**Kick-off: museum guide and reception robot**

Museums and visitor centres want a robot that meets visitors, leads them round a gallery, talks to them and shows pictures. We will build 150 a year and sell them through dealers, who also do the service.

**What it does**
- It carries a 27-inch portrait touch screen, with its centre 800 to 1,000 mm above the floor for standing and seated visitors.
- Two arms swing forward at least 50° to point. The head turns at least 40° each way and nods at least 10° each way.

**Size**
- Height 1.35 to 1.7 m, at most 700 x 700 mm in plan with the arms down, and at most 65 kg.
- It must turn round between showcases 800 mm apart.

**Driving**
- Dry indoor floors, with ramps of 1 in 12. At least 0.6 m/s on the level.
- It must stay put on the ramp without power. From full speed, an emergency stop may take 0.3 m, also down the ramp.
- It must notice people, glass and stair edges.
- Staff must be able to roll it away when it is stopped.

**Power**
- 24 V, 70 W on average, six hours on a charge. It recharges at a dock without staff, in five hours at most.

**Visitors**
- It must stay standing under a steady 50 N push at shoulder height, from any side.
- A visitor may pull the lower end of an arm outwards with 100 N. Arm and shoulder must survive.
- A moving arm that meets somebody may press with 15 N at its end.
- The neck must not trap fingers in any pose.

**Service**
- A dealer must be able to change the battery and the drive motors with hand tools, without taking off body shells.

Processes and suppliers are open.

---

## What the brief asks of the base

I size the drive for the full 65 kg. My mass budget is 50 kg, but a first sum of the pieces gives about 57 kg, with the centre of mass near 520 mm. Both are estimates until one is weighed.

- Ramp: 65 x 9.81 x sin 4.8° = 53 N, plus about 12 N to roll.
- Push: 50 N at 1.2 m = 60 N m.
- Arm pull: 100 N, 396 mm from the shoulder's axis = 39.6 N m on the shaft. At 813 mm above the floor it is also 81 N m on the whole robot.

## Turning in 800 mm and still gripping on a ramp

| Choice | Taken | Alternative | Why it loses |
|---|---|---|---|
| Drive wheels | in the middle, castors at four corners | 140 mm behind the middle | the front sweeps 2 x (140 + 282) = 844 mm, over the 800 mm aisle |
| Wheel mounting | sprung | fixed to the chassis | at the ramp's foot the floor lies up to 9 mm below the line of the castors, so the wheels hang |
| Link between the wheels | angle that twists | stiff axle | a lip under one wheel lifts the other |
| Arm drive | slipping clutch | rigid gearing | a stalled servo gives 4.4 x 3 = 13.2 N m, or 30 N at the arm's end |
| Most large shells | vacuum-formed | injection-moulded | very large tools for 150 sets a year |

Each 140 mm hub motor hangs on a trailing arm pivoted 140 mm ahead of its axle. The arms swing 7.5° up and 4° down, so the wheels rise 18 mm and drop 9.8 mm.

The spring has 4 mm wire, a 30 mm mean diameter and 11 coils, which gives 8.8 N/mm. Squeezed from 112.5 to 100.2 mm it presses with 108 N. Motor and arm bring each wheel to about 140 N.

## Stopping without tipping

Each motor has a spring-applied 4 N m brake. Together they give 8 / 0.07 = 114 N, against 53 N on the ramp. Braking forward also lifts the trailing arms, whose pivot is 42 mm up, and takes 114 x 42 / 140 = 34 N off the wheels. The tyres need a friction of 114 / (280 − 34) = 0.46, so a stronger brake would sooner skid than stop.

Sideways is the weak direction. A castor turned inward touches 108 mm from the middle. At 2° of lean, the weight rights the robot with 559 x (0.108 − 0.018) = 50 N m. The outer drive wheel adds 140 x 0.102 = 14 N m. That makes 64 N m, or 54 N at the shoulders.

## A spine that carries screen, arms and head

The torso's shells carry no main load. Two welded 25.4 x 50.8 mm tubes rise from the deck. A 100 N push from the front, at the shoulders, gives 50 N m in each, and 50,000 / 2,900 = 17 N/mm² at the foot. Sleeves keep the cross-bolts from crushing the 1.5 mm walls.

The 27-inch display hangs on two bent brackets, leans back 6°, and has its centre at 888 mm. A bent steel frame on top holds both shoulders and the head's pan joint. Shims fill its gaps to the mast.

## Joints that visitors may force

| Axis | Needs | Has |
|---|---|---|
| Wheel | 65 N x 0.07 / 2 = 2.3 N m | 4 N m rated, 10 peak |
| Shoulder | 1 kg x 9.81 x 0.2 m x sin 60° = 1.7 N m | 3.5 N m rated, slips at 4 |
| Head pan | friction and inertia only | 2 N m rated, slips at 4 |
| Head tilt | 2 kg, 40 mm off the axis: 0.8 N m | 1.4 N m rated, slips at 2 |

The masses and centres of arm and head are estimates. One type of bus servo serves all four joints. Shoulders and pan add 24 to 72 teeth, and the large gear is gripped between friction washers. In the shoulder, 680 N on two faces at a mean radius of 11.3 mm slips at 4 N m with a friction of 0.26. An encoder behind each clutch reads the true angle after a slip.

The shoulder shaft is 15 mm with an 8 mm bore for wires. The outward pull gives 39,600 / 304 = 130 N/mm² at the outer bearing, where drawn bar of this steel yields at about 300. The bearings' centres lie 26 mm apart, so each takes about 1.5 kN, against a static rating of about 2.2 kN. Past the range a rubber pad acts first, then a 4.76 mm limit plate.

A bowl inside the head closes the neck opening at every tilt.

## Materials and processes at 150 a year

| Pieces | Material | Process | What it asks of the shape |
|---|---|---|---|
| Chassis plate, swing arms | steel S235 | laser-cut | flat, no left or right arm |
| Deck, castor risers | aluminium 6061 | laser-cut | flat |
| Mast | steel S235 | sawn, turned, welded | square cuts |
| Screen and shell brackets, yoke; shoulder frame | steel DC01; S355 | laser-cut, bent | one inside radius, 3.2 mm |
| Rim, skirt, torso, side panels, arm halves, cap | ABS | vacuum-formed, routed | draft, open edge |
| Dome | PA6 | rotationally moulded | its waist, about 25 mm inside the bulge, would lock on a forming tool |
| Head shells, visor, neck, collar, charging block | ABS, the block V0 | injection-moulded | draft; bosses moulded in |
| Sensor and camera holders, neck guard | ABS or resin | printed | free angles |
| Shafts; housings | 11SMnPb30; 6061 | turned | round |
| Gears; pinions | acetal; brass | hobbed | plain spur teeth |

Motors, castors, servos, bearings, display, computers, sensors and battery are bought.

## Seeing glass, people and stairs

A lidar looks out through a 16 mm gap in the front of the dome's waist. Sonars find the glass that it looks through. Two depth cameras under the screen look 30° down and 30° up. The beams of three floor sensors in the skirt meet the floor well ahead of the castors. Drop sensors ahead of the wheels and at the back look straight down.

## Power and wiring

The pack holds 24 x 20 = 480 Wh. A tenth stays in reserve to release the brakes, so 432 / 70 = 6.2 h remain. The dock charges at 8 A.

Each contact of the stop button opens one of two relays in series, so either cuts the drives without software. A second button lifts the brakes while it is held.

A fully dead pack would leave the brakes on, so each robot must come with a small 24 V, 1 Ah pack, fused at 1 A, which has yet to be added to the model. Staff take off the lid in the dome, four screws, unplug both leads of the dead pack and plug in the small one instead. It feeds only the standby pin and ground, as the large pack does when the robot is switched off. The brakes draw 2 x 5 / 24 = 0.4 A, so it can hold them off for about two hours.

Power climbs one mast post and data the other. Arm and head wires pass through the hollow shafts.

## Building and opening it

Chassis, swing axle, rim and wheels come first, then deck, mast, skirt and dome. The shoulder frame arrives with its joints built and clutches set. Display and torso shells follow, then arms, collar, head and hatch.

The battery slides out backward once the charging block, a door with four screws, and the rear stop are off. Its leads unplug behind a lid in the dome. With the robot on a stand, and the motor's cable cut free of its tie on the deck and unplugged from the driver, two screws free each motor, and it drops through the rim.

## Check against the brief

The wider base, the front stop button and the new places of the rear drop sensors, all named under the weak spots, are not yet in the model that follows, and must be made before release.

| Target | Verdict |
|---|---|
| 27-inch screen, centre 800–1,000 mm | met: 888 mm |
| Arms 50°; head 40° and 10° | met: 60°, 45°, 15° |
| Height; plan | met: 1,533 mm; 609 x 569 mm, or about 2 x (244 + 66) = 620 mm wide with the wider base |
| Turn in 800 mm | under 640 mm as drawn, with the arms down; to be checked for the wider base, where castors 314 mm from the middle and, as now, 66 mm from there to the skirt make 2 x 380 = 760 mm |
| 65 kg | to be tested; about 57 kg estimated |
| 0.6 m/s | met: 10 rad/s x 0.07 m = 0.7 m/s |
| Drive and hold on 1 in 12 | torque and brakes suffice; grip to be tested at the ramp's foot, where 0.8 mm of wheel drop is left and each wheel presses with only about 60 N |
| Stop in 0.3 m | to be tested; at 65 kg 0.14 m level and 0.26 m downhill, plus relay delay: 0.04 / 0.7 = 0.06 s are left for relays and brakes. If they take longer, the top speed must come down to 0.6 m/s, which leaves 0.18 s |
| Notice people, glass, stairs | people, glass and stairs ahead to be tested; stairs behind not met |
| Roll away when stopped | met on the level: about 12 N with the second button held; with a fully dead pack, only once the small pack is added and plugged in behind the lid |
| 24 V, 70 W, six hours | not shown: 6.2 h at 70 W from a new pack, but screen 25, computers 25, modem, lidar and depth cameras 8, lights 15 and fan 2 make 75 W as rated, before wheels, brakes and losses. The average must be measured, and the lights dimmed or the pack enlarged, with room for its ageing |
| Recharge in five hours | time met on paper: 20 / 8 = 2.5 h, about 4 with everything on; docking without staff to be tested |
| 50 N push | to be tested; 54 N worked out at 57 kg, but only 49 N if the robot came down to the 50 kg budget; the wider base would bring 115 / 1.2 = 96 N sideways at 57 kg |
| 100 N arm pull | shaft and bearings hold; bonded shells and shoulder frame to be tested |
| 15 N at the arm's end | to be tested; when steady 4 / 0.437 = 9 N, and (4 + 1.7) / 0.437 = 13 N as the arm comes down. Friction varies, so each clutch must be set to slip below 15 x 0.437 − 1.7 = 4.9 N m, also after a long rest; the first knock is to be measured too |
| No finger trap at the neck | to be tested with a test finger; the guard closes the opening at every tilt |
| Battery and motors | battery met: 150 x 76 mm, through an opening of 172 x 102 mm; motors to be tried, since their plugs lie over 300 mm in from the lid, and must come nearer if a hand can't reach them |

**Weak spots**
- A 100 N sideways pull at the arm, if kept up, tips the robot: 81 N m against 64, and 108 N m with the arm raised 60° and its end 1,084 mm up. In the rounded base, castors set wider would have to stand closer together lengthways. So the base must become wider and squarer, within the 700 mm allowed and still able to turn in 800 mm, with castors 120 mm further out on each side: 559 x (0.228 − 0.018) − 140 x 0.018 = 115 N m, to be tested with a pull at the raised arm, since the weight is an estimate.
- The stop button is on the back only. A second one, its contacts in series with the first's, must be in reach from the front; the display fills the chest, so its place has to be worked out.
- The rear drop sensors see only 14 mm beyond the castors, so the chassis board must hold the reversing speed to 0.05 m/s. Allowing 0.15 s for sensor, board and brakes, the robot stops in 0.05 x 0.15 + 0.05² / (2 x 0.9) = 0.009 m, also down the ramp. But the sensors stand 86 mm further in, so a castor can cross a slanting edge before them. They must look down beyond each rear castor. The chassis plate ends above the castors' openings, so their place has to be worked out with the wider base.
- The navigation computer, wheel driver and lidar come out only with the chest off.

design.py (build123d, millimetres) builds the pieces and their assembly, and ends with product, the parts list, where each made piece names the folder of its shop programs. Part 1 of 6:

FILE: design.py
"""Museum guide robot: two braked hub wheels on a sprung swing axle, a 27-inch portrait screen, two swinging arms and a head that pans and tilts."""

import math
from functools import cache
from types import SimpleNamespace

from build123d import *


# The robot faces -y and its left side is +x. The wheel axis crosses x = y = 0.
SIDES = (1, -1)


def sin(degrees):
    return math.sin(math.radians(degrees))


def cos(degrees):
    return math.cos(math.radians(degrees))


def tan(degrees):
    return math.tan(math.radians(degrees))


def polar(radius, degrees):
    return radius * cos(degrees), radius * sin(degrees)


def grid(wide, long, x=0, y=0):
    """The corners of a hole pattern; a pattern without width or length is a pair."""
    return sorted({(x + i * wide / 2, y + j * long / 2) for i in SIDES for j in SIDES})


def bolt_circle(d, start=45):
    return [polar(d / 2, start + 90 * k) for k in range(4)]


# Stock and fits
PLATE, SHEET, THIN_SHEET, LIGHT_SHEET, DECK_T = 4.76, 2.28, 1.52, 3.04, 6.35  # steel plate and two sheets; aluminium sheet and plate
FRAME_T, SWING_ARM_T, ARM_PLATE_T, FOOT_T = 3.04, 7.94, 6.35, 6.35
BEND_R = 3.2
CLEAR = {2.5: 2.9, 3: 3.4, 4: 4.5, 5: 5.5, 6: 6.6}  # ISO 273 clearance holes
LOOSE_M6 = 7.5  # where a bolt meets the welded mast
PITCH, FINE_PITCH = {2.5: 0.45, 3: 0.5, 4: 0.7, 5: 0.8, 6: 1}, 1.5
CLINCH_HOLE_D = 5.4  # for M4 clinch nuts
STUD_L, STANDOFF_THREAD = 6, {3: 6, 4: 10}
PILOT_D, TAPPING_BOSS_D = 2.3, 6  # for 2.9 mm tapping screws
INSERT_HOLE = {3: 4, 4: 5.6}  # for heat-set inserts
LEAD_IN, PRESS = 0.5, 0.01  # at the seats of bearings
WALL = 2.5  # formed ABS shells
BOND = 0.1  # glue line
MOULD_DRAFT, FORM_DRAFT, BOSS_DRAFT, SHUT_OFF = 1, 3, 0.6, 3.5

# Rivet nut, from its data sheet
RIVET_NUT_D = 4  # thread
RIVET_NUT_BODY = 5.9  # body diameter
RIVET_NUT_HEAD = 9  # head diameter
RIVET_NUT_HT = 1  # head thickness
RIVET_NUT_L = 11  # whole length before setting
RIVET_NUT_TL = 4.5  # threaded length, at the far end
RIVET_NUT_NECK = 4.7  # bore of the thin-walled neck
RIVET_NUT_HOLE = 6  # hole in the wall

# Heights in the base
CHASSIS_Z, POST_L, SKIRT_STANDOFF = 100, 82, 30
CHASSIS_TOP = CHASSIS_Z + PLATE
DECK_Z = CHASSIS_TOP + POST_L
DECK_TOP = DECK_Z + DECK_T

# Base shells
BASE_HALF_W, BASE_HALF_L, BASE_FULL = 263, 276, 2.7  # at the skirt's top; 2 would be an ellipse
SKIRT_Z0, SKIRT_Z1, SKIRT_FLARE, SKIRT_EDGE_R = 72, DECK_TOP + SKIRT_STANDOFF + WALL, 6, 14
SKIRT_OPENING = [(210, 235, 170), (-210, 235, 170), (-210, -186, 100), (-44, -186, 10), (-44, -235, 8), (44, -235, 8), (44, -186, 10), (210, -186, 100)]  # x, y, radius, with a bay for the lidar
RIM_Z0, RIM_Z1, RIM_TUCK = 22, 82, 20
# The dome starts from a waist, bulges to the skirt's width, and rises in a cove to the torso's own outline.
DOME_WALL, DOME_POINTS, DOME_LOST_END = 3, 96, 10  # the moulding's floor lies so far under the rim, and is cut off
DOME_WALL_OVER = 0.1  # the powder is weighed out full, and the brackets leave room for it
DOME_CORNER_FILL = 1.7  # the melt gathers inside the top's edge, which is sharp so as to run flush into the torso
WAIST_INSET, WAIST_TOP, BELLY_Z, BELLY_H, DOME_BULGE, COVE = 24, 238, 277, 54, (0.14, 0.62), 18
SLIT_H, SLIT_END_D, SLIT_END_OUT = 16, 125, 26  # ahead of the wheels the waist is open, and the lidar looks out under the bulge; the opening runs out in two arcs
DOME_OPENING, DOME_OPENING_V = (322, 220, 24), 122  # with the chest off, wheel driver, navigation computer and lidar come out through it
LID_Z, LID, LID_WINDOW, LID_WINDOW_Y, LID_WINDOW_H = 328, (236, 128, 10), (185, 125), 272, 104  # at the back, over the fuses and the deck's plugs
LID_BED = Plane((0, 0, LID_Z), (-1, 0, 0), (0, 1, 0))  # the lid lies on this as it is formed
LID_SCREWS, LID_GAP = grid(212, 96, 0, LID_Z), RIVET_NUT_HT + 0.2
ARC_Z, ARC_H, ARC_DEPTH, ARC_PROUD, ARC_END_R, ARC_FROM, ARC_TO = 180, 12, 9, 1.5, 20, 17, 62  # light arcs; degrees from straight ahead
ARC_GAP, ARC_CARRIER_T = 5, 3  # the LED tape lies on a carrier behind each arc, and faces it
SONAR_Z, SONAR_BEARINGS, SONAR_WINDOW = 267, (0, 45, -45), (48, 22)
PANEL, PANEL_HOLE_D, PANEL_PITCH, PANEL_CURVE_R = (102, 32), 10, 28, 1150  # it lies flush in the skirt, and is curved as that is
PANEL_HOLES = grid(2 * PANEL_PITCH, 0) + [(0, 0)]
PANEL_HOLDER, PANEL_DEPTH = (120, 36, 4), 17  # behind the wall
WINDOW_RUN_OUT, WINDOW_DEPTH = 14, 12  # the arcs' cutter also makes the window behind the charging block
BEAM_DIP, BEAM_SPREAD, BEAM_D, FLOOR_SENSOR_D, FLOOR_SENSOR_L, FLOOR_SENSOR_BACK = 32, 45, 4, 8, 16, 10

# Torso shells
LEAN = 6
FACE = Plane((0, -124, 888), (1, 0, 0), (0, -cos(LEAN), sin(LEAN)))  # the chest at the screen's middle; its y is called v
TORSO_HALF_W, TORSO_DEPTH, TORSO_TOP, TORSO_DRAFT = 196, 270, 1285, 1
FRONT_EDGE_R, LOBE_EDGE_R, COLUMN_R, CREASE_R = 6, 10, 105, 6
NECK_Y = 78
SEAM_LEAN = 14
SEAM = Plane((0, NECK_Y, TORSO_TOP), (1, 0, 0), (0, -cos(SEAM_LEAN), sin(SEAM_LEAN)))  # between front and back
FOOT_SLOPE, FOOT_V = 16, -469
FOOT = Plane(FACE.from_local_coords((0, FOOT_V)), (1, 0, 0), (0, -sin(FOOT_SLOPE), cos(FOOT_SLOPE)))  # the dome's top
SEAM_GAP = 0.6
# Lips bonded inside the chest reach behind the back's edge, and carry its flanks
LIP_V, LIP_L, LIP_FOOT, LIP_LAP, LIP_STEP, LIP_T, LIP_NOTCHES, LIP_NOTCH_D = (-808, -631, -375), 116, 12, 14, 1.7, 4.5, grid(50, 0, 0, -14), 18
BACK_BED = Plane(FOOT.origin, (-1, 0, 0), (0, 1, 0))  # the back lies on this as it is formed
CHEST_V, CHEST_R = 352, 56  # the chest turns into the shoulder
CREST = (32, TORSO_TOP, 220)  # corners of the side view: y, z, radius
LOBE = [(220, 1280, 92), (220, 1098, 110)]
LOBE_ROOT = (-20, 935)
SCREEN_W, SCREEN_H, SCREEN_R, BEZEL_W, BEZEL_DEPTH, BEZEL_R = 332, 598, 4, 11, 6, 6
OVAL_V, OVAL_W, OVAL_H = -343, 72, 24
MIC_Z, MIC_W, MIC_H = 1226, 108, 9
NECK_HOLE_D = 92  # on the seam, under the collar and round its standoffs
NECK_PLANE = Plane(SEAM.origin)
SHAFT_OPENING_D = 32
SIDE_PANEL = [(-167, 452, 24), (-84, 1237, 56), (32, 1284, 220), (221, 1279, 93), (221, 1096, 110), (10, 945, 200), (-104, 462, 26)]
SIDE_PANEL_H, SIDE_PANEL_R, SIDE_WALL, SIDE_HOLE_D = 18, 17, 2.5, 52
SIDE_PANEL_SKIRT = 6  # behind the seam the rim reaches in, to follow the back's draft
SIDE_LIGHT = [(-137, 497, 4), (-90, 900, 1500), (-52, 1075, 500), (0, 1168, 4), (6, 1112, 8), (-38, 1055, 200), (-77, 900, 1500), (-128, 497, 4)]
SIDE_LIGHT_T = 5
# The collar is a cushion, dished round the neck. Rows from its rim inward: half width, front y, back y, fullness, and heights over the dish's floor in front and behind.
COLLAR_ROWS = [(113, -31, 173, 7, -42, -42), (111, -28, 172, 7, -24, -11), (107, -20, 171, 6, -6, 8), (80, 3, 154, 3, 0, 7), (65, 13, 143, 2, 0, 0), (58, 20, 136, 2, 0, 0)]
COLLAR_WALL, COLLAR_NOTCH_W, COLLAR_NOTCH_Z = 2.5, 16, 1268
NECK_FOOT_D, NECK_D, NECK_TOP, NECK_WALL = 112, 98, 1311, 2.2
NECK_BORE, NECK_DISH, NECK_SCREWS = 62, 9, grid(78, 0)  # its top is dished by so many degrees, to clear the nodding head

# Arms, about the shoulder axis: rows of z, front y and back y, the first and last being the ends
SHOULDER_Y, SHOULDER_Z = 57, 1198
ARM_ROOT_X, ARM_SEAM_X, ARM_WALL, ARM_STANDOFF = 219, 249, 2.5, 60
ARM_FLAT_X, ARM_INNER_H = ARM_ROOT_X + ARM_PLATE_T + ARM_STANDOFF + 2 * ARM_WALL, ARM_SEAM_X - ARM_ROOT_X - 2 * BOND
ARM_RIM = [(54, 0, 0), (38, -38, 38), (-10, -55, 55), (-100, -63, 48), (-210, -83, 12), (-315, -113, -42), (-385, -134, -91), (-411, -137, -114), (-418, -128, -128)]
ARM_FLAT = [(36, 0, 0), (25, -23, 23), (-10, -34, 34), (-70, -38, 32), (-140, -48, 16), (-205, -62, -15), (-245, -71, -44), (-261, -72, -57), (-266, -66, -66)]
ARM_SEAT = [(32, 0, 0), (23, -23, 23), (0, -32, 32), (-22, -31, 29), (-42, -28, 21), (-58, -23, 11), (-68, -18, 2), (-73, -14, -4), (-75, -9, -9)]
ARM_LIGHT_T, ARM_LIGHT_RIM, ARM_PANEL_H, ARM_PANEL_TURN = 3, 4, 11, -32

# Head, about its centre, where the pan and tilt axes cross
HEAD_Z = 1424
HEAD_HALF, HEAD_FULL, HEAD_FULL_UP, HEAD_WALL, HEAD_TOP = (126, 131, 112), 2.4, 2.15, 2.5, 68
HEAD_OPENING_D = 100
VISOR = [(-100, -49, 16), (100, -49, 16), (100, 55, 20), (-100, 55, 20)]  # x, z, radius
VISOR_Y, VISOR_SPLAY, VISOR_PLAY = -86, 18, 0.6  # behind this depth its ends lean in by so many degrees, which keeps their edges blunt
EYE_X, EYE_D, PUPIL_D, LENS_Z, LENS_D = 41, 50, 32, -26, 8
EAR_X, EAR_HALF, EAR_RING, EAR_T, EAR_CROWN = 112, (64, 54), 9, 8, 10
CAP_ROWS = [(0, 136, -170, 139, (3.6, 2.6)), (18, 134, -166, 137, (3.3, 2.6)), (35, 131, -161, 133, (3, 2.5)), (52, 126, -152, 126, (2.8, 2.4)), (68, 116, -137, 113, (2.6, 2.3)), (82, 102, -119, 95, (2.4, 2.2)),
            (94, 83, -97, 73, 2.2), (102, 61, -73, 50, 2.1), (107, 39, -50, 28, 2), (109, 19, -30, 8, 2), (109, 6, -17, -5, 2)]  # z, half width, front y, back y, fullness in front and behind
CAP_EDGE = [(-180, 72, 0), (-104, 6, 30), (70, 6, 60), (150, 34, 0)]  # y, z, radius: peak, over the ears, nape
CAP_WALL = 2.5

# Loudspeaker, from its data sheet
SPEAKER_FRAME_W = 52  # frame's width, both ways
SPEAKER_FRAME_DEEP = 32  # depth behind the flange
SPEAKER_FRAME_CUT = 48  # cut-out
SPEAKER_FRAME_PITCH = 42  # between the screw holes, both ways
SPEAKER_FRAME_HOLE = 3.4  # screw hole
SPEAKER_FRAME_TRAY = 18  # basket depth
SPEAKER_FRAME_MAG = 40  # magnet diameter
SPEAKER_FRAME_MAG_T = 8  # magnet thickness
SPEAKER_FRAME_MAG_ID = 20  # magnet's hole
SPEAKER_FRAME_PLATE = 3  # thickness of each steel plate at the magnet

# Emergency stop, from its data sheet
EMERGENCY_STOP_D = 22  # threaded body in the hole
EMERGENCY_STOP_COLLAR = 29.5  # collar diameter
EMERGENCY_STOP_COLLAR_H = 11  # collar height
EMERGENCY_STOP_HEAD = 40  # mushroom head diameter
EMERGENCY_STOP_HEAD_H = 19  # head height
EMERGENCY_STOP_RISE = 39  # head's top above the panel, without a key
EMERGENCY_STOP_TRAVEL = 5  # travel to the latch
EMERGENCY_STOP_KEY_D = 0  # lock barrel in the head, 0 for twist release
EMERGENCY_STOP_PANEL = 2  # panel thickness that it is drawn for
EMERGENCY_STOP_MAX_PANEL = 5  # thickest panel
EMERGENCY_STOP_NUT = 29  # fixing ring diameter
EMERGENCY_STOP_NUT_H = 6  # fixing ring height
EMERGENCY_STOP_DEEP = 47  # depth behind the panel's front, without solder tabs
EMERGENCY_STOP_BLOCK_W = 10  # width of one contact block
EMERGENCY_STOP_BLOCK_L = 38  # length of the contact blocks
EMERGENCY_STOP_BLOCKS = 2  # contact blocks side by side
EMERGENCY_STOP_SCREW = 5.5  # head of a terminal screw, turned from behind (0: solder tabs)
EMERGENCY_STOP_TERM_W = 0  # solder tab's width (0: screw terminals)
EMERGENCY_STOP_TERM_T = 0  # solder tab's thickness
EMERGENCY_STOP_TERM_L = 0  # solder tab's length

# Power and brake release buttons, from their data sheet
PANEL_PUSH_BUTTON_BARREL = 19  # barrel thread, major diameter
PANEL_PUSH_BUTTON_HEAD = 22  # head diameter
PANEL_PUSH_BUTTON_HEAD_H = 2  # head height
PANEL_PUSH_BUTTON_BUTTON = 14.5  # button diameter
PANEL_PUSH_BUTTON_RAISE = 0.3  # how far the button stands above the head
PANEL_PUSH_BUTTON_TRAVEL = 2.5  # button travel
PANEL_PUSH_BUTTON_THREAD_L = 16  # threaded length behind the panel's front
PANEL_PUSH_BUTTON_DEPTH = 30  # depth behind the panel's front, without the tabs
PANEL_PUSH_BUTTON_TABS = [[-4.75, 0], [0, 0], [4.75, 0]]  # tabs' places, x and y
PANEL_PUSH_BUTTON_TAB_L = 7  # tab length
PANEL_PUSH_BUTTON_NUT = 22  # nut across flats
PANEL_PUSH_BUTTON_PANEL = 2  # panel thickness for which the nut is drawn
PANEL_PUSH_BUTTON_RING = []  # diameter of the light ring, on lit sizes

# Chassis: a steel plate on four castors, and an aluminium deck on posts above it
CHASSIS_SIZE, DECK_SIZE = (490, 500, 165), (490, 500, 190)  # wide, long, corner radius
# The castors stand as far out as they can swivel under the rim, and touch the floor 182 mm or more from the wheel axis.
CASTORS, CASTOR_D, CASTOR_W, CASTOR_TRAIL, CASTOR_PLATE, CASTOR_SHEET = grid(248, 396), 63, 22, 16, (60, 60), 2.5
CASTOR_HOLES, CASTOR_OPENING_D, RISER_T, RISER_BORE = grid(46, 46), 101, 9.53, 44
CASTOR_H = CHASSIS_Z - RISER_T
TRACK, WHEEL_D, WHEEL_W, BRAKE_D, BRAKE_W = 420, 140, 45, 76, 20
AXLE_D, AXLE_FLATS, AXLE_L, AXLE_COLLAR_D, AXLE_COLLAR_L = 16, 14, 28, 26, 3.5
AXLE_SEAT = -WHEEL_W / 2 - BRAKE_W - AXLE_COLLAR_L  # from the wheel's middle

# Each wheel hangs on its own trailing arm and spring. A twist beam of open section joins the arms: stiff in bending, it gives only 9 N/mm wheel against wheel,
# so that a 2 mm lip under one wheel leaves 120 N on the other, and it steadies the robot sideways
SWING_X, SWING_Y, SWING_Z, DROOP, BUMP = TRACK / 2 + AXLE_SEAT, -140, 42, 4, 7.5  # the arms' outer faces; the pivot; degrees down and up
SWING_INSIDE = SWING_X - SWING_ARM_T
BEAM_LEG, BEAM_T, PIVOT_PIN_D, PIVOT_PIN_L, SWING_BOSS, SWING_PLAY = 1.25 * IN, 3.2, 3 / 4 * IN, 28, 15, 0.4
BUSH_D, BUSH_FLANGE_D, BUSH_FLANGE_T, BUSH_SEAT_D = 7 / 8 * IN, 28.5, 1.5, 22.2
BLOCK_W, BLOCK_T, BLOCK_X, BLOCK_HOLES = 1.5 * IN, 3 / 4 * IN, SWING_X + SWING_PLAY + BUSH_FLANGE_T, grid(24, 0)
BLOCK_SCREWS = grid(2 * BLOCK_X + BLOCK_T, 2 * BLOCK_HOLES[1][0], 0, SWING_Y)
# Two screws from below clamp a motor's axle by its flats against the spring seat. With them out, the motor drops through the rim, cable and plug on.
AXLE_CLAMP, CLAMP_X, CLAMP_HOLES, CLAMP_SLOT, CLAMP_GAP = (3 / 4 * IN, 44, 1 * IN), 146, grid(0, 30), AXLE_D + 0.8, 0.5
BUFFER_D, BUFFER_H, BUMP_Y, REBOUND_Y, TAIL_Z = 25, 10, 54, 58, 52
BUMP_STOPS = grid(2 * SWING_X - SWING_ARM_T, 0, 0, BUMP_Y)
HANGER_X, HANGER_W, HANGER_LEGS, HANGER_HOLES = 138, 30, (24, 30), grid(0, 16, -16)  # a hanger carries each rebound stop
HANGER_PAD = (SWING_X - SWING_ARM_T / 2 - HANGER_X, 0)
SPRING_X, SEAT_Z, SEAT_T = 138, (WHEEL_D + AXLE_FLATS) / 2, 9.53
SPRINGS = grid(2 * SPRING_X, 0)
SPRING_D, SPRING_WIRE, SPRING_COILS, SPRING_FREE, SPRING_FITTED = 34, 4, 11, 112.5, DECK_Z - SEAT_Z - SEAT_T  # 8.8 N/mm; with motor and arm, 140 N on each wheel
SWING_OPENINGS = [(TRACK / 2, -3, (WHEEL_W + 8, 156, 6)), (180, -6, (32, 84, 4)), (150, -12.5, (76, 67, 6)), (104, 5, (52, 32, 6))]  # in the chassis plate, for wheel, brake, spring and cable: x, y, size
WHEEL_OPENING_X, WHEEL_OPENING = 182, (112, 146, 8)  # in the rim
POST_D, POST_THREAD = 5 / 8 * IN, 18
TUBE, MAST_DEEP = 25.4, 50.8
MAST_X, MAST_Y = 140, (TUBE - MAST_DEEP) / 2
FOOT_HOLES, FOOT_SIZE = grid(24, 88), (46, 106, 6)
MAST_POSTS, CORNER_POSTS = [(side * MAST_X + x, MAST_Y + y) for side in SIDES for x, y in FOOT_HOLES], grid(388, 280)
RIM_POSTS, RIM_POST_L = grid(420, 264) + grid(180, 0, 0, 136) + [(0, -200)], CHASSIS_Z - RIM_Z0 - WALL  # the rim fits them one way only
RIM_WASHER, BACK_WASHER = (18, 6.4, 1.6), (12, 4.3, 1)  # ISO 7093
SKIRT_SCREWS = grid(464, 0) + grid(230, 0, 0, 229) + grid(230, 0, 0, -200)
FRONT_DROPS, REAR_DROPS, DROP_STANDOFF = grid(TRACK, 0, 0, -104), grid(76, 0, 0, 228), 30  # ahead of each wheel; and for reversing, hung below the battery's way out
DROP_BODY, DROP_HOLES, DROP_OPENING = (28, 13, 12), grid(37, 0), (40, 24)
# The battery slides out backward along its tray, once the charging block and the rear stop are off.
BATTERY, BATTERY_Y, BATTERY_Z, BATTERY_PLAY, PAD_T, PAD_FREE = (150, 250, 76), 55, CHASSIS_TOP + THIN_SHEET, 0.5, 3, 4  # the foam pads are squeezed by a quarter
BAY_SIDE, CHASSIS_WINDOWS = 30, {BATTERY_Y: (130, 230, 12), -145: (170, 70, 20)}  # the tray's sides; openings that save weight, by their y
BATTERY_STOP, BATTERY_STOP_HOLES, BATTERY_PAD, BATTERY_PAD_Z = (56, 28, 18), grid(36, 0, 0, 19), (50, 50, 4), BATTERY[2] / 2  # wide, foot, lip over the pack
BAY_L = BATTERY[1] + 2 * PAD_T
BAY_SCREWS = [(x, way * (BAY_L / 2 + y)) for way in SIDES for x, y in BATTERY_STOP_HOLES]
DECK_GROMMETS, GROMMET = grid(184, 0, 0, 20) + [(0, -115)], (30, 24, 37, 2.2)  # hole, bore, flange, lip
DECK_NOTCHES, DECK_WINDOW_X, DECK_WINDOW = {1: (204, 100, 12), -1: (100, 32, 8)}, 196, (50, 200, 20)
TIE_SLOT, TIE_PITCH = (10, 6.5), 13
DECK_TIES = {"front": (0, -55, 90), "middle": (20, 55, 90), "power": (-45, 50, 90), "left motor": (42, 16, 0), "right motor": (-86, -22, 90)}
CHASSIS_TIES = {side: (side * 87, 238, 90) for side in SIDES}  # keep the rear drop sensors' cables out of the battery's way
TRAY_TIES = {"microphones": (-106, 120, 90), "left servos": (-72, 120, 90), "neck": (-12, 120, 90), "right servo": (112, 120, 90)}
FRAME_TIES = {"pan servo": (110, 128, 90)}
TIE_MOUNT_D, TIE_MOUNT_H = 14, 14
SKIRT_TIES, DOME_TIES = (206, (-8, 14, 40, 70, 100)), (305, range(-20, 121, 28))  # height and bearings
YOKE_TIE, HEAD_TIE = (0, -36, 90), (-14, 18, 90)
CHARGE_Z, CHARGE_BLOCK, CHARGE_WINDOW = 152, (228, 118, 10), (172, 102)  # the battery's door, with the contacts, the receiver of the dock's beacon, a sonar and a socket
DOOR_SCREWS, DOOR_WELL_D, DOOR_BOSS_WALL, DOOR_EDGE_R, DOOR_GAP = grid(200, 88), 11, 1.7, 3.5, 0.4
CONTACTS, CONTACT_D, CONTACT_HEAD, CONTACT_STUD, CONTACT_PLAIN = grid(44, 0, 0, -8), 18, 3, 24, 8
REAR_SONAR, BEACON_AT, JACK_AT, JACK_D, JACK_L, JACK_NUT = (0, 37), (0, 14), (45, -8), 12, 18, (14, 2.5)
THIN_NUT_T = 2.5  # the ring terminal lies between two nuts, not on the plastic
INSET_DEPTH, INSET_PROUD, DOOR_PROUD = 12, 1, 5  # sonar holders and charging block
SONAR_CANS, SONAR_CAN_D, SONAR_HOLES, IR_HOLES = grid(24, 0), 16, grid(0, 13), grid(28, 0)

# Mast and what it carries
TUBE_WALL, TUBE_R, MAST_TOP = 1.5, 3, 1228
MAST_Z = DECK_TOP + FOOT_T
CROSSBAR_L = 2 * MAST_X - TUBE
SLEEVE_D, SLEEVE_HOLE_D = 12, 12.1  # a sleeve at each bolt keeps it from crushing the tube
DOME_BOLT_Z, DOME_BRACKET, DOME_BRACKET_Y, DOME_SCREWS = (439, 413), (33, 170, 64), -70, [(24, y) for y in (-72, 0, 72)]
DISPLAY_W, DISPLAY_H, DISPLAY_T, GASKET_T, GASKET_FREE, GASKET_W = 365, 630, 36, 2, 3, 5
GLASS_DEPTH = BEZEL_DEPTH + WALL + GASKET_T
DISPLAY_BACK = GLASS_DEPTH + DISPLAY_T
BRACKET_V, BRACKET_PITCH, BRACKET_W, BRACKET_FRONT, BRACKET_REAR, BRACKET_EDGE, BRACKET_LIP = (-210, 190), 100, 140, 60, 18, 12, 18
BRACKET_L = (TORSO_DEPTH - WALL - DISPLAY_BACK) / cos(LEAN)
BRACKET_CORNERS = [FACE.from_local_coords((0, v - BRACKET_FRONT, -DISPLAY_BACK)) for v in BRACKET_V]
CROSSBAR_Z = [330] + [corner.Z - TUBE / 2 for corner in BRACKET_CORNERS]
CROSSBAR_HOLES = grid(80, 0)
BACK_SCREW_PITCH, HATCH_SCREW_PITCH = 116, 50
BACK_SCREW_V = [v - BRACKET_FRONT + BRACKET_L * sin(LEAN) + BRACKET_REAR for v in BRACKET_V]
HATCH = Plane(FACE.from_local_coords((0, sum(BACK_SCREW_V) / 2, -TORSO_DEPTH)), (-1, 0, 0), -FACE.z_dir)
BACK_SCREWS, HATCH_SCREWS = (grid(pitch, BRACKET_V[1] - BRACKET_V[0]) for pitch in (BACK_SCREW_PITCH, HATCH_SCREW_PITCH))
HATCH_OPENING, HATCH_SIZE, HATCH_TAB = (132, 340, 14), (156, 370, 16), (76, 422, 10)
FAN_V, FAN, FAN_T, FAN_HOLES = -115, 80, 25, grid(71.5, 71.5)
SPEAKER_V, SPEAKER_PITCH, BAFFLE, BAFFLE_T, BAFFLE_BOSS_H, BAFFLE_HOLE_D, SPEAKER_FLANGE = -25, 62, (118, 56, 6), 6, 1.2, 46, 0.8
SPEAKERS, SPEAKER_HOLES = grid(SPEAKER_PITCH, 0, 0, SPEAKER_V), grid(SPEAKER_FRAME_PITCH, SPEAKER_FRAME_PITCH)
GRILLE_PITCH, GRILLE_SLOT, EDGE_BREAK = 7, 4, 0.3
BUTTON_V, BUTTON_HOLE_D, STOP_V, STOP_HOLE_D = {"Power button": 50, "Release button": 20}, 19.2, 125, 22.3  # the stop button's hole is to IEC 60947-5-1
CLEAT_V, CLEAT_W, CLEAT_LEGS, CLEAT_HOLE_X, CLEAT_HOLE_H, CLEAT_PITCH = (-90, 255), 44, (40, 24), 168, 15, 24
CLEAT_SLOT_X, CLEAT_SLOT_L = -24, 9
BOSS_D, PANEL_GAP = 12, 0.5
FRONT_STUDS, LOBE_STUDS_Z, LOBE_STUDS_BEHIND = [(-141, 481), (-82, 700), (-36, 1212)], (1130, 1225), 105  # each side panel presses into five grommets: three in the chest, two behind the seam
PANEL_GROMMET, STUD_BALL_D = (12, 5.6, 14.4, 2.2), 7
SIDE_TAPE, SIDE_WIRE_HOLE, WIRE_HOLE_D = ((-124, 570), (-60, 1100)), (-131, 530), 10
TAPE_W, TAPE_T = 8, 2  # LED tape
TRAY_SIZE, TRAY_Z, TRAY_BOLTS = (2 * MAST_X + TUBE, 260, 8), 855, grid(2 * MAST_X, 200)
CAMERA, CAMERA_HOLES, MIC_BOARD, MIC_HOLES, MIC_PORTS = (24, 20, 20), grid(34, 0), (130, 14), grid(120, 0), grid(30, 0) + grid(90, 0)
MIC_DEPTH, CAMERA_HOLDER, CAMERA_RAIL, CAMERA_ARCH = 12, (78, 52, 3), (9, 3), 12
# Two depth cameras of 58 degrees share the window. The left one looks down, and sees the floor from 0.2 m ahead of the skirt;
# the right one looks up, and sees ropes, table tops and showcases: to the display's top from 0.27 m ahead of the skirt, to the cap's from 0.47 m.
CAMERA_DIP, CAMERA_RISE, CAMERA_BACK = 30, 5, 6.5

# Bought electronics: size, and each socket's plug, mouth and way out
UNIT_BASE, UNIT_CORNER = 3, 6
UNITS = {
    "Wheel driver": ((130, 90, 30), {"supply": ("pluggable 5.08 2", (-18, 45, 15), (0, 1, 0)), "right": ("Micro-Fit 2x6", (2, 45, 15), (0, 1, 0)), "bus": ("JST XH 3", (22, 45, 15), (0, 1, 0)), "left": ("Micro-Fit 2x6", (42, 45, 15), (0, 1, 0)),
                                     "stop": ("JST PH 3", (-32, 45, 15), (0, 1, 0))}),
    "Navigation computer": ((120, 90, 30), {"lidar": ("USB-A", (-38, 45, 15), (0, 1, 0)), "supply": ("barrel", (-20, 45, 15), (0, 1, 0)), "serial": ("JST PH 4", (-4, 45, 15), (0, 1, 0)), "network": ("RJ45", (14, 45, 15), (0, 1, 0))}),
    "Interface computer": ((130, 120, 30), {"video": ("HDMI", (41, -60, 15), (0, -1, 0)), "touch": ("USB-A", (18, -60, 15), (0, -1, 0)), "modem": ("USB-A", (-2, -60, 15), (0, -1, 0)),
                                            "depth 1": ("USB-A", (-22, -60, 19), (0, -1, 0)), "depth 2": ("USB-A", (-22, -60, 9), (0, -1, 0)),
                                            "network": ("RJ45", (-43, -60, 15), (0, -1, 0)), "camera": ("USB-A", (-18, 60, 15), (0, 1, 0)), "microphones": ("USB-A", (-42, 60, 15), (0, 1, 0)), "supply": ("barrel", (65, -15, 15), (1, 0, 0)),
                                            "serial": ("JST PH 3", (42, 60, 15), (0, 1, 0)), "speakers": ("JST PH 4", (20, 60, 15), (0, 1, 0))}),
    "Converter": ((74, 60, 28), {}),
    "Modem": ((70, 50, 18), {"data": ("USB-C", (12, 0, 18), (0, 0, 1))}),
    "Lidar": ((70, 70, 28), {}),
}
DISPLAY_PORTS = {"video": ("HDMI", (29, -185, -DISPLAY_T), (0, 0, -1)), "touch": ("USB-B", (54, -185, -DISPLAY_T), (0, 0, -1)), "supply": ("barrel", (-85, -185, -DISPLAY_T), (0, 0, -1))}
MODULE_PORTS, SOCKET_H = {"Sonar": ("JST PH 3", (12, 0)), "Infrared receiver": ("JST PH 5", (0, -3)), "Microphone array": ("JST PH 4", (0, 0)), "Face camera": ("JST PH 4", (0, -3))}, 6
MOUTHS = {"JST PH 5": (12, 4.5), "pluggable 5.08 2": (12, 9), "Micro-Fit 2x6": (19, 8), "JST XH 3": (10, 6), "JST XH 4": (12.5, 6), "JST PH 3": (8, 4.5), "JST PH 4": (10, 4.5), "USB-A": (12.5, 5), "USB-B": (8.5, 7.3), "USB-C": (8.5, 2.8), "barrel": (6, 6), "RJ45": (12, 7), "HDMI": (14, 4.6)}
LIDAR_Y, LIDAR_D, LIDAR_H = -195, 60, 56
DECK_UNITS = {"Wheel driver": (-88, -112), "Navigation computer": (84, -112), "Lidar": (0, LIDAR_Y)}
TRAY_UNITS = {"Interface computer": (-62, -5), "Converter": (85, -78)}  # as seen from behind
MODEM_AT, LOOM_HOLE_Y = (20, 180), 100

# Boards: size, place and screws
PCB_T, BOARD_STANDOFF, BOARD_HOLE_D = 1.6, 8, 3.2
BOARD, BOARD_HOLES, BOARD_WINDOW, BOARD_WINDOWS = (120, 90, 3), grid(110, 80), (44, 64, 10), grid(60, 0)  # two openings under each large board save weight
POWER_BOARD, POWER_BOARD_HOLES = (150, 90, 3), grid(140, 80) + [(0, 0)]
DECK_BOARDS, BODY_BOARD_AT = {"Power board": (-87, 140), "Chassis board": (72, 140)}, (64, 60)
DECK_BOARD_SCREWS = [(x + u, y + v) for (x, y), holes in zip(DECK_BOARDS.values(), (POWER_BOARD_HOLES, BOARD_HOLES)) for u, v in holes]
ENCODER_BOARD, ENCODER_BOARD_X, ENCODER_HOLES, ENCODER_BORE, MAGNET_D, MAGNET_T = (84, 42, 3), -21, grid(0, 28, -58), 20, 32, 4
EYE_BOARD, EYE_BOARD_HOLES, EYE_BOARD_Y, EYE_NOTCH = (144, 56, 3), grid(134, 46), -100, (36, 22, 2)
FACE_CAMERA, FACE_CAMERA_HOLES, FACE_CAMERA_Y, FACE_CAMERA_DROP = (30, 22), grid(22, 0, 0, -9), -112, 4

# The boards' plugs, J1 onward: family, and the net on each pin
MAST_PLUG, DECK_PLUG = ("Micro-Fit", "SERVO BODY FEED PUSH STANDBY GND GND STOP1 STOP2 ON"), ("XH", "DECK GND WAKE RUN STOPPED LIVE DOCKED")
SERVO_NAMES = ("left shoulder", "head pan", "head tilt", "right shoulder")
PLUGS = {
    "Power board": {"battery": ("XT60", "GND BAT"), "switch": ("PH", "STANDBY ON"), "charge": ("VH", "CHARGE GND"), "wheels": ("XT60 socket", "GND WHEELS"), "mast": MAST_PLUG, "navigation": ("VH", "DECK GND"), "link": DECK_PLUG,
                    "socket": ("XH", "SOCKET GND"), "stop": ("PH", "STOP1 BRAKE GND")},
    "Chassis board": {"link": DECK_PLUG, "bus": ("XH", "A B GND"), "serial": ("PH", "TX RX GND GND"), "beacon": ("PH", "+5V IR1 IR2 IR3 GND"), **{f"sonar {k}": ("PH", f"+5V ECHO{k} GND") for k in (1, 2, 3, 4)},
                      **{f"drop {k}": ("PH", f"+5V DROP{k} GND") for k in (1, 2, 3, 4)}, **{f"floor {k}": ("PH", f"+5V FLOOR{k} GND") for k in (1, 2, 3)}, **{f"arc {k}": ("XH", "LAMPS ARCS") for k in (1, 2)}},
    "Body board": {"mast": MAST_PLUG, "converter": ("VH", "BODY GND +12V GND"), "display": ("VH", "+12V GND"), "computer": ("VH", "+12V GND"), "serial": ("PH", "TX RX GND"), "buttons": ("PH", "FEED FEED STOP1 STOP2 STANDBY ON"),
                   "fan": ("XH", "LAMPS FAN"), "eyes": ("PH", "LAMPS EYES"), **{name: ("XH", "GND SERVO A B") for name in SERVO_NAMES},
                   **{f"side {k}": ("PH", "LAMPS SIDES") for k in (1, 2)}, **{f"arm {k}": ("PH", "LAMPS ARMS") for k in (1, 2)}, **{f"encoder {k}": ("PH", f"+5V SIN{k} COS{k} GND") for k in (1, 2, 3, 4)},
                   "release": ("PH", "STANDBY PUSH")},
    "Encoder board": {"signals": ("PH", "+5V SIN COS GND")},
    "Eye board": {name: ("PH", "LAMPS EYES") for name in ("supply", "ear 1", "ear 2")},
}

# Shoulder and pan joints. z runs outward along the shaft from the shoulder frame's outer face, and the servo lies at +x
FRAME_PLAY, FRAME_SHIM = 1.21, (34, 140, 3)  # the frame drops freely over the mast; shims, picked from 0.61 to 1.9 mm, then fill the gaps
FRAME_HALF_W, FRAME_Y0, FRAME_Y1, FRAME_Z0, FRAME_TOP, FRAME_BOLT_Z = MAST_X + TUBE / 2 + FRAME_PLAY + FRAME_T, -30, 152, 1082, 1242, (1114, 1196)
FRAME_PIN_Z, FRAME_PIN_D, FRAME_PIN_L = (1094, 1216), 5, 10  # two spring pins a side set the frame on the mast, which is drilled for them after welding
POST_SIDE_BOLTS, POST_BACK_BOLTS = DOME_BOLT_Z + FRAME_BOLT_Z, sorted({TRAY_Z + v for _, v in TRAY_BOLTS})
MODULE, PINION_TEETH, GEAR_TEETH, BACKLASH, GEAR_T, PINION_T = 1, 24, 72, 0.1, 8, 12
GEAR_CENTRES = MODULE * (PINION_TEETH + GEAR_TEETH) / 2
SERVO, SERVO_OFFSET, SERVO_HOLES, SERVO_OPENING_D = (56, 32, 34), 12, grid(48, 24, 12), 23
SERVO_PORT = ("JST XH 4", (SERVO_OFFSET + SERVO[0] / 2, 0, 14), (1, 0, 0))
HORN_D, HORN_H, HORN_HOLES, HORN_PILOT_D, HORN_PILOT_H = 20, 6, bolt_circle(14), 7, 2
HOUSING_Z0, HOUSING_Z1, HOUSING_THREAD, BEARING_W = -5, 28, 9, 7
SHIM_T, FRICTION_T = 1, 1.5
STOP_PLATE_Z = HOUSING_Z0 - SHIM_T - SHEET
GEAR_Z = STOP_PLATE_Z - FRICTION_T - GEAR_T
CLUTCH_PLATE_Z = GEAR_Z - FRICTION_T - SHEET
THREAD_END, THREAD_SHOULDER, FLAT_END, FLAT_DEPTH, FLANGE_T, RUNNING_PLAY = -22.5, -20.5, -5.5, 2, 7, 0.06
STOP_R, STOP_PAD_D, STOP_PAD_H, FINGER_W = 36, 10, 5, 8
PAD_OVERRUN, LIMIT_OVERRUN = 4, 5  # degrees past the range: first a rubber pad, then the limit plate meets a screw's head
LIMIT_Z, LIMIT_HEAD_D, LIMIT_THREAD, LIMIT_FLAT_L = HOUSING_Z1 + SHIM_T, 8.5, 12, PLATE + 0.3
# disc: a DIN 2093 C spring's diameters and thickness. The stack is squeezed 1 mm, presses with 680 N (pan: 395 N), and is held by two jammed nuts.
# The clutch slips at 4 N m, and at 3.2 N m or more after 0.2 mm of wear.
SHOULDER = SimpleNamespace(bore=8, shaft=15, ring=19, neck=25, neck_flats=15.4, bearing=28, spigot=33, screws=42, housing=52, limit_r=20.5,  # 6902 bearings
                           clutch=30, disc=(28, 14.2, 0.8), discs=2, disc_free=1.8, disc_travel=0.5, nut=(22, 8), magnet_seat=12, end=-46, standoff=45,
                           flange=46, flange_z=ARM_ROOT_X + ARM_WALL - FRAME_HALF_W, boss=38, flange_screws=30, pilot=20, pilot_h=5, range=(-20, 60))
PAN = SimpleNamespace(bore=17, shaft=25, ring=28.6, neck=30, neck_flats=25.4, bearing=37, spigot=42, screws=51, housing=60, limit_r=24.5,  # 6805 bearings
                      clutch=50, disc=(50, 25.4, 1.25), discs=6, disc_free=2.85, disc_travel=0.16, nut=(36, 10), magnet_seat=22, end=-66, standoff=65,
                      flange=46, flange_z=103, boss=0, flange_screws=36, pilot=22, pilot_h=2, range=(-45, 45))
# The collar presses onto two ball studs. Pulled up 6 mm by hand, it stays on their balls; with arms and side panels off,
# the chest then draws off under it, down the dome's slope, and the head stays on.
COLLAR_STUDS, COLLAR_STANDOFF, COLLAR_HOLE_D = grid(0, 76), 45, 50
COLLAR_FLOOR = FRAME_TOP + COLLAR_STANDOFF + PANEL_GROMMET[3]
NECK_Z = COLLAR_FLOOR + COLLAR_WALL
ARM_POSTS, ARM_PLATE = [(0, -26), (-6, -56)], [(-26, 24, 20), (26, 24, 20), (22, -34, 20), (2, -65, 8), (-16, -65, 8)]
# A narrow LED tape runs round the edge of a core under the arm panel, and shines outward into the arm light's inner edge.
ARM_CORE, ARM_TAPE_W, ARM_TAPE_T, ARM_TAPE_END = [(-23, 26, 22), (-28, -95, 700), (-62, -255, 3), (21, -135, 300), (25, 26, 22)], 2.7, 1.6, -236
ARM_WIRE_HOLE, ARM_PILOT_HOLE_D = (-55, ARM_TAPE_END - 4), SHOULDER.boss + 0.5
ARM_ACCESS_D = 39  # the flange screws and the light's plug are reached through this opening under the arm panel

# Tilt joint and the head's inside, about the head's centre
TILT_RANGE, TILT_OVERRUN = (-15, 15), 1.5
YOKE_HALF_W, YOKE_IDLE_W, YOKE_L, YOKE_TOP = 54.5, 56.5, 60, 19
YOKE_Z = FRAME_TOP + PAN.flange_z - HEAD_Z
# The head frame's cheek is gripped between two friction washers by a wave spring of 220 N, and slips at 2 N m: 17 N at the edge of the neck opening.
TILT_CLUTCH_D, TILT_HUB_D, TILT_HUB_FLANGE, TILT_SPRING = 44, 26, 3, (35, 27, 6)  # the spring's diameters and fitted height; the hub centres it
TILT_HUB_L = TILT_HUB_FLANGE + 2 * FRICTION_T + LIGHT_SHEET + SHIM_T + TILT_SPRING[2]
DRAW_SCREW, PILOT_DEPTH = (5, 12), 3  # on the bench this screw takes hold by 3.7 mm with the spring free, and draws the clutch together
CHEEK_X = YOKE_HALF_W + HORN_H + TILT_HUB_FLANGE + FRICTION_T
GUARD_R, GUARD_WALL, GUARD_W, GUARD_RIM_D, GUARD_TOP, GUARD_SCREWS = 112, 2, 116, 150, -82, grid(76, 0)
HEAD_FRAME_Y, HEAD_FRAME_BACK, CHEEK_H, HEAD_FRAME_SCREWS = -72, 22, 44, grid(50, 108, 0, 4)
HEAD_FRAME_FACE, HEAD_FRAME_WINDOW, HEAD_FRAME_WINDOW_Z = (90, 130, 10), (56, 40, 8), -22
PIVOT_D, PIVOT_BEARING_D, PIVOT_W, PIVOT_L, TILT_STOP_R = 8, 16, 5, 10, 45  # F688 bearing
PIVOT_HEAD_D, PIVOT_HEAD_H, TILT_STANDOFF = 13, 5.5, 10
HEAD_SCREWS, HEAD_BOSS_D, FRAME_BOSS_D, HEAD_TUNNEL_D, HEAD_BOSS_FLOOR = grid(156, 0, 0, -78) + grid(194, 0, 0, 57), 8, 11, 7, 3
SCALLOP_W, SCALLOP_LAND = 9.8, 0.6  # a screw tunnel opens sideways before its wall runs out to a knife edge
VISOR_T, VISOR_LEDGE, EAR_WIRE_D, EAR_FLOOR, EAR_LAMP = 2, 6.5, 20, 2, (68, 48, 2.5)
HOOK, HOOK_TONGUE, HOOK_Z, HOOK_PLAY = (24, 18), (18, 7, 8), 44, 0.6  # holds the cap's front down in a slot of the head frame
EYE_LIGHT_GAP, HEAD_GATE_Z = 3, 16
CAP_SCREW_Z, CAP_SCREW_BEARINGS, SEAT_GAP, CAP_PAD_D, CAP_PAD_DEPTH = 44, (160, -160), 0.2, 13, 12


# ---------------------------------------------------------------- outlines and skins

UP = (Align.CENTER, Align.CENTER, Align.MIN)
DOWN = (Align.CENTER, Align.CENTER, Align.MAX)


def rounded_outline(corners, inset=0):
    """A face from corners (x, y, radius), its edge moved inward by inset."""
    points = [Vector(c[0], c[1]) for c in corners]
    hand = math.copysign(1, sum(a.cross(b).Z for a, b in zip(points, points[1:] + points[:1])))
    arcs = []
    for k, point in enumerate(points):
        into, onward = (point - points[k - 1]).normalized(), (points[(k + 1) % len(points)] - point).normalized()
        half = math.radians(into.get_angle(onward)) / 2
        convex, bisector = hand * math.copysign(1, into.cross(onward).Z), (onward - into).normalized()
        point += bisector * (convex * inset / math.cos(half))
        radius = max(corners[k][2] - convex * inset, 0) if corners[k][2] else 0
        reach = radius * math.tan(half)
        arcs.append((point - into * reach, point + bisector * (radius / math.cos(half) - radius), point + onward * reach))
    edges = []
    for arc, following in zip(arcs, arcs[1:] + arcs[:1]):
        if arc[0] != arc[2]:
            edges.append(Edge.make_three_point_arc(*arc))
        edges.append(Edge.make_line(arc[2], following[0]))
    face = Face(Wire(edges))
    return face if face.normal_at().Z > 0 else -face


def oval(half_w, y0, y1, full, z, count=48):
    """Points round a superellipse, from the back; full may be (in front, behind)."""
    points = []
    for k in range(count):
        turn = 90 + 360 * k / count
        turn += 6 * sin(4 * turn)
        n = full[sin(turn) > 0] if isinstance(full, tuple) else full
        r = (abs(cos(turn)) ** n + abs(sin(turn)) ** n) ** (-1 / n)
        points.append(Vector(half_w * r * cos(turn), (y0 + y1) / 2 + (y1 - y0) / 2 * r * sin(turn), z))
    return points


def closed_curve(points):
    return Wire([Edge.make_spline(points, periodic=True, parameters=list(range(len(points) + 1)))])


def blend(rim, top, bulge, count=17):
    """Rings from a rim to a flat top. bulge: how far in and how far up the profile's two end tangents meet."""
    rings = []
    for s in (k / (count - 1) for k in range(count)):
        inward, upward = (2 * s * (1 - s) * b + s * s for b in bulge)
        rings.append([Vector(a.X + (b.X - a.X) * inward, a.Y + (b.Y - a.Y) * inward, a.Z + (b.Z - a.Z) * upward) for a, b in zip(rim, top)])
    return rings


def rounded_off(rings, rounds=2):
    """Rings on a profile that flows: each round eases the given ones toward their neighbours, and sets a new one between each two."""
    for _ in range(rounds):
        between = [[(a + b) / 2 for a, b in zip(*pair)] for pair in zip(rings, rings[1:])]
        eased = [[(a + b * 6 + c) / 8 for a, b, c in zip(*three)] for three in zip(rings, rings[1:], rings[2:])]
        rings = rings[:1] + [ring for pair in zip(between, eased + rings[-1:]) for ring in pair]
    return rings


def inner_rings(rings, wall, top):
    """A wall inside the given rings; the last lies by top under theirs."""
    lid, inner = Face(closed_curve(rings[-1])).normal_at(), []
    lid *= math.copysign(1, lid.Z)
    for i, ring in enumerate(rings):
        below, above, row = rings[max(i - 1, 0)], rings[min(i + 1, len(rings) - 1)], []
        for k, point in enumerate(ring):
            rising = (above[k] - below[k]).normalized()
            row.append(point - (ring[(k + 1) % len(ring)] - ring[k - 1]).cross(rising).normalized() * wall)
            if ring is rings[0]:
                row[-1] += rising * ((point - row[-1]).Z / rising.Z)
            if ring is rings[-1]:
                row[-1] += rising * (((point - row[-1]).dot(lid) - top) / max(rising.dot(lid), 0.2))
                row[-1] += lid * ((point - row[-1]).dot(lid) - top)
        inner.append(row)
    return inner[:1] + [row for row in inner[1:] if min(p.Z for p in row) > rings[0][0].Z + wall / 4]


def skin(rings, wall=0):
    """The solid through rings that rise from an open rim to a flat top; with a wall, the room inside it."""
    return Solid.make_loft([closed_curve(ring) for ring in (inner_rings(rings, wall, wall) if wall else rings)])


def hollowed(body, wall):
    """The shell between a body and its room, open at their common rim."""
    outer, inner = (sorted(solid.faces(), key=lambda face: face.center().Z if face.geom_type == GeomType.PLANE else math.inf) for solid in (body(), body(wall)))
    return Solid(Shell([Face(outer[0].outer_wire(), [inner[0].outer_wire()]), *outer[1:], *inner[1:]])).fix()


def spot(body, start, way, upright=False):
    """The plane that touches a body where a ray from inside leaves it; its x is level."""
    point, normal = max(body.find_intersection_points(Axis(start, way)), key=lambda hit: hit[0].dot(Vector(way)))
    normal = Vector(normal.X, normal.Y, 0 if upright else normal.Z)
    return Plane(point, Vector(0, 0, 1).cross(normal), normal)


def skirt_flare(z):
    return SKIRT_FLARE * (SKIRT_Z1 - z) / (SKIRT_Z1 - SKIRT_Z0)


def base_ring(grow, z, count=48):
    return oval(BASE_HALF_W + grow, -BASE_HALF_L - grow, BASE_HALF_L + grow, BASE_FULL, z, count)


@cache
def rim_body(wall=0):
    """Upside down, as it is formed."""
    return skin(blend(base_ring(1, 0), base_ring(-RIM_TUCK, RIM_Z1 - RIM_Z0), (0.2, 0.95)), wall)

@cache
def skirt_body(wall=0):
    shoulder = SKIRT_Z1 - SKIRT_EDGE_R
    side = [base_ring(skirt_flare(z), z) for z in (shoulder + (SKIRT_Z0 - shoulder) * (k / 12) ** 2 for k in range(12, 0, -1))]
    edge = [base_ring(skirt_flare(shoulder) - SKIRT_EDGE_R * (1 - cos(turn)), shoulder + SKIRT_EDGE_R * sin(turn)) for turn in range(0, 91, 10)]
    return skin(side + edge, wall)


def torso_foot():
    """Points round the torso where it stands on the dome, from the back; they crowd at the chest's two edges."""
    front, back = TORSO_HALF_W - 0.4, TORSO_HALF_W - 1 - TORSO_DEPTH * tan(TORSO_DRAFT)
    outline = rounded_outline([(back, TORSO_DEPTH, COLUMN_R), (-back, TORSO_DEPTH, COLUMN_R), (-front, 0, FRONT_EDGE_R), (front, 0, FRONT_EDGE_R)])
    middle, half = Vector(0, TORSO_DEPTH / 2), []
    for turn in (90 + 360 * k / DOME_POINTS for k in range(DOME_POINTS // 2 + 1)):
        turn += 6 * sin(4 * turn) + 6.6 * sin(4 * turn) * sin(2 * turn) * (turn > 180)
        ray = Edge.make_line(middle, middle + Vector(2 * front * cos(turn), TORSO_DEPTH * sin(turn)))
        x, depth, _ = outline.outer_wire().closest_points(ray)[0]
        half.append(FOOT.intersect(Axis(FACE.from_local_coords((x, 0, -depth)), FACE.y_dir)))
    return half + [Vector(-p.X, p.Y, p.Z) for p in half[-2:0:-1]]


@cache
def dome_rings():
    rows = ((-WAIST_INSET - 1.5, SKIRT_Z1 - DOME_LOST_END), (-WAIST_INSET, WAIST_TOP), (1, BELLY_Z - BELLY_H / 2), (1, BELLY_Z + BELLY_H / 2))
    lower, top = [base_ring(grow, z, DOME_POINTS) for grow, z in rows], torso_foot()
    crease, (inward, upward) = [p - FACE.y_dir * COVE for p in top], DOME_BULGE
    shoulder = [Vector(a.X + (b.X - a.X) * inward, a.Y + (b.Y - a.Y) * inward, a.Z + (b.Z - a.Z) * upward) for a, b in zip(lower[-1], crease)]
    return rounded_off([*lower, shoulder, [b + (a - b).normalized() * 2 * COVE for a, b in zip(shoulder, crease)], crease, top])


@cache
def dome_body(wall=0):
    if wall <= 0:
        return skin(dome_rings(), wall)
    *side, _, edge = inner_rings(dome_rings(), wall, wall + DOME_CORNER_FILL)
    middle = (edge[0] + edge[DOME_POINTS // 2]) / 2
    inward = [Vector(-p.X / TORSO_HALF_W, *tuple((middle - p) / (middle - edge[0]).length)[1:]) for p in edge]
    *room, _ = skin([*side, edge]).faces().sort_by(Axis.Z)
    _, *ceiling = skin([edge, [p + (way + FOOT.z_dir) * DOME_CORNER_FILL for p, way in zip(edge, inward)]]).faces().sort_by(Axis(FOOT.origin, FOOT.z_dir))
    return Solid(Shell(room + ceiling)).fix()


def chest(v, depth=0):
    """y and z of a place v above the screen's middle and depth behind the chest."""
    point = FACE.from_local_coords((0, v, -depth))
    return point.Y, point.Z


def flanks(half_w, draft):
    """All that lies between the torso's two drafted sides."""
    with BuildPart() as wedge:
        with BuildSketch(Plane(SEAM.origin, (1, 0, 0), SEAM.y_dir)):
            Trapezoid(2 * (half_w + 600 * tan(abs(draft))), 1200, 90 - abs(draft), rotation=180 * (draft > 0))
        extrude(amount=1300, both=True)
    return wedge.part


def flank_faces(builder):
    return [face for face in builder.faces().filter_by(GeomType.PLANE) if abs(face.normal_at().X) > 0.9]


@cache
def front_body(wall=0):
    """The chest, running on past seam and foot as its forming tool does."""
    low, high = (SEAM.from_local_coords((0, v, -20)) for v in (-960, 3))
    with BuildPart() as body:
        with BuildSketch(Plane.YZ):
            add(rounded_outline([(*chest(FOOT_V - 40), 0), (*chest(CHEST_V), CHEST_R), CREST, (high.Y, high.Z, 0), (low.Y, low.Z, 0)], wall))
        extrude(amount=2 * TORSO_HALF_W, both=True)
        add(flanks(TORSO_HALF_W - wall, TORSO_DRAFT), mode=Mode.INTERSECT)
        fillet([e for f in flank_faces(body) for e in f.edges() if SEAM.to_local_coords(e.center()).Z > -15 and e.center().Z > FOOT.origin.Z], FRONT_EDGE_R - wall)
        mitre = wall * tan(45 / 2)
        with BuildSketch(FACE.offset(-BEZEL_DEPTH - wall)):  # the bevelled frame round the screen
            ledge = BEZEL_W - BEZEL_DEPTH + mitre
            RectangleRounded(SCREEN_W + 2 * ledge, SCREEN_H + 2 * ledge, SCREEN_R + ledge)
        extrude(amount=BEZEL_DEPTH + 1, taper=-45, mode=Mode.SUBTRACT)
        fillet([e for face in body.faces().filter_by(FACE) for wire in face.inner_wires() for e in wire.edges()], BEZEL_R - wall)
    return body.part


@cache
def back_body(wall=0):
    """A round-backed column under the shoulder lobe, running on past seam and foot as its forming tool does."""
    front_y = FOOT.origin.Y - 10
    ahead = [(front_y, a[1] + (front_y - a[0]) * (b[1] - a[1]) / (b[0] - a[0]), 0) for a, b in ((LOBE[1], LOBE_ROOT), (LOBE[0], CREST))]
    with BuildPart() as lobe:
        with BuildSketch(Plane.YZ):
            add(rounded_outline(LOBE + ahead, wall))
        extrude(amount=2 * TORSO_HALF_W, both=True)
        add(flanks(TORSO_HALF_W - wall, -TORSO_DRAFT), mode=Mode.INTERSECT)
        fillet([e for f in flank_faces(lobe) for e in f.edges() if e.center().Y > front_y + 10], LOBE_EDGE_R - wall)
    with BuildPart() as body:
        with BuildSketch(Plane.YZ):
            low, high = FOOT.offset(-10).intersect(Axis(HATCH.origin, HATCH.y_dir)), chest(CHEST_V - 20, TORSO_DEPTH)
            add(rounded_outline([(low.Y, low.Z, 0), (*high, 0), (front_y, high[1], 0), (front_y, low.Z - (low.Y - front_y) * tan(FOOT_SLOPE), 0)], wall))
        extrude(amount=2 * TORSO_HALF_W, both=True)
        add(flanks(TORSO_HALF_W - 1 - wall, -TORSO_DRAFT), mode=Mode.INTERSECT)
        fillet([f.edges().sort_by(Axis.Y)[-1] for f in flank_faces(body)], COLUMN_R - wall)
        add(lobe.part)
        fillet([e for e in body.edges(Select.NEW) if e.center().Y > front_y + 10], CREASE_R + wall)
    return body.part


@cache
def side_panel_body(wall=0):
    """The left one; its x and y are the robot's y and z."""
    with BuildPart() as body:
        extrude(rounded_outline(SIDE_PANEL, wall), SIDE_PANEL_H - wall)
        fillet(body.faces().sort_by(Axis.Z)[-1].edges(), SIDE_PANEL_R - wall)
        skirt = Pos(0, 0, -SIDE_PANEL_SKIRT) * rounded_outline(SIDE_PANEL, wall - SIDE_PANEL_SKIRT * tan(FORM_DRAFT))
        loft([skirt, rounded_outline(SIDE_PANEL, wall)], ruled=True)
    return body.part


def arm_ring(rows, z):
    """Points round an outline of the left arm; its x and y are the robot's y and z."""
    curve = closed_curve([Vector(front, v, z) for v, front, _ in rows] + [Vector(back, v, z) for v, _, back in rows[-2:0:-1]]).edge()
    count = 2 * len(rows) - 2
    return [Vector(curve.geom_adaptor().Value(k / 3)) for k in range(3 * count)]


@cache
def arm_outer_body(wall=0):
    return skin(blend(arm_ring(ARM_RIM, 0), arm_ring(ARM_FLAT, ARM_FLAT_X - ARM_SEAM_X), (0.08, 0.62)), wall)


@cache
def arm_inner_body(wall=0):
    """The right arm's inner half, which bulges the same way as the left arm's outer half."""
    return skin(blend(arm_ring(ARM_RIM, 0), arm_ring(ARM_SEAT, ARM_INNER_H), (0, 0.8)), wall)


@cache
def arm_panel_body():
    flat = arm_ring(ARM_FLAT, 0)
    rim = [p + Vector(0, 0, 1).cross(flat[(k + 1) % len(flat)] - flat[k - 1]).normalized() * ARM_LIGHT_RIM for k, p in enumerate(flat)]
    middle = sum(rim, Vector()) / len(rim)
    spine = [middle + ((p + rim[-k]) / 2 - middle) * 0.8 for k, p in enumerate(rim)]
    return skin(blend(rim, [s + (p - rim[-k]) * 0.2 + Vector(0, 0, ARM_PANEL_H) for k, (s, p) in enumerate(zip(spine, rim))], (0.05, 0.85), 6))


@cache
def head_body(wall=0):
    wide, long, high = (half - wall for half in HEAD_HALF)
    rings = []
    for latitude in range(-78, 55, 12):
        r = (cos(latitude) ** HEAD_FULL_UP + abs(sin(latitude)) ** HEAD_FULL_UP) ** (-1 / HEAD_FULL_UP)
        rings.append(oval(wide * r * cos(latitude), -long * r * cos(latitude), long * r * cos(latitude), HEAD_FULL, high * r * sin(latitude), 32))
    return skin(rings)


@cache
def cap_body(wall=0):
    return skin(rounded_off([oval(half_w, front, back, full, z, 64) for z, half_w, front, back, full in CAP_ROWS], 1), wall)


@cache
def collar_body(wall=0):
    rings = [[p + Vector(0, 0, (ahead - behind) * ((back - p.Y) / (back - front)) ** 4) for p in oval(half_w, front, back, full, NECK_Z + behind, 64)]
             for half_w, front, back, full, ahead, behind in COLLAR_ROWS]
    return skin(rounded_off(rings), wall)


@cache
def neck_body(wall=0):
    """It stands on z = 0, and flares out into the collar's dish."""
    high, land = NECK_TOP - NECK_Z - wall * (1 + tan(NECK_DISH)), 1.5
    foot, top = NECK_FOOT_D / 2 - 1.2 * wall, NECK_D / 2 - wall
    with BuildPart() as body:
        with BuildSketch(Plane.XZ):
            add(rounded_outline([(0, 0, 0), (foot, 0, 0), (foot - 0.1, land, 0), (top + 0.5, high / 2 + wall / 3, 12 + wall), (top, high, 3.5 - wall), (0, high - top * tan(NECK_DISH), 0)]))
        revolve(axis=Axis.Z)
    return body.part


def lying(point, axis, x_dir=None):
    return Plane(origin=point, x_dir=x_dir, z_dir=axis) if x_dir else Plane(origin=point, z_dir=axis)
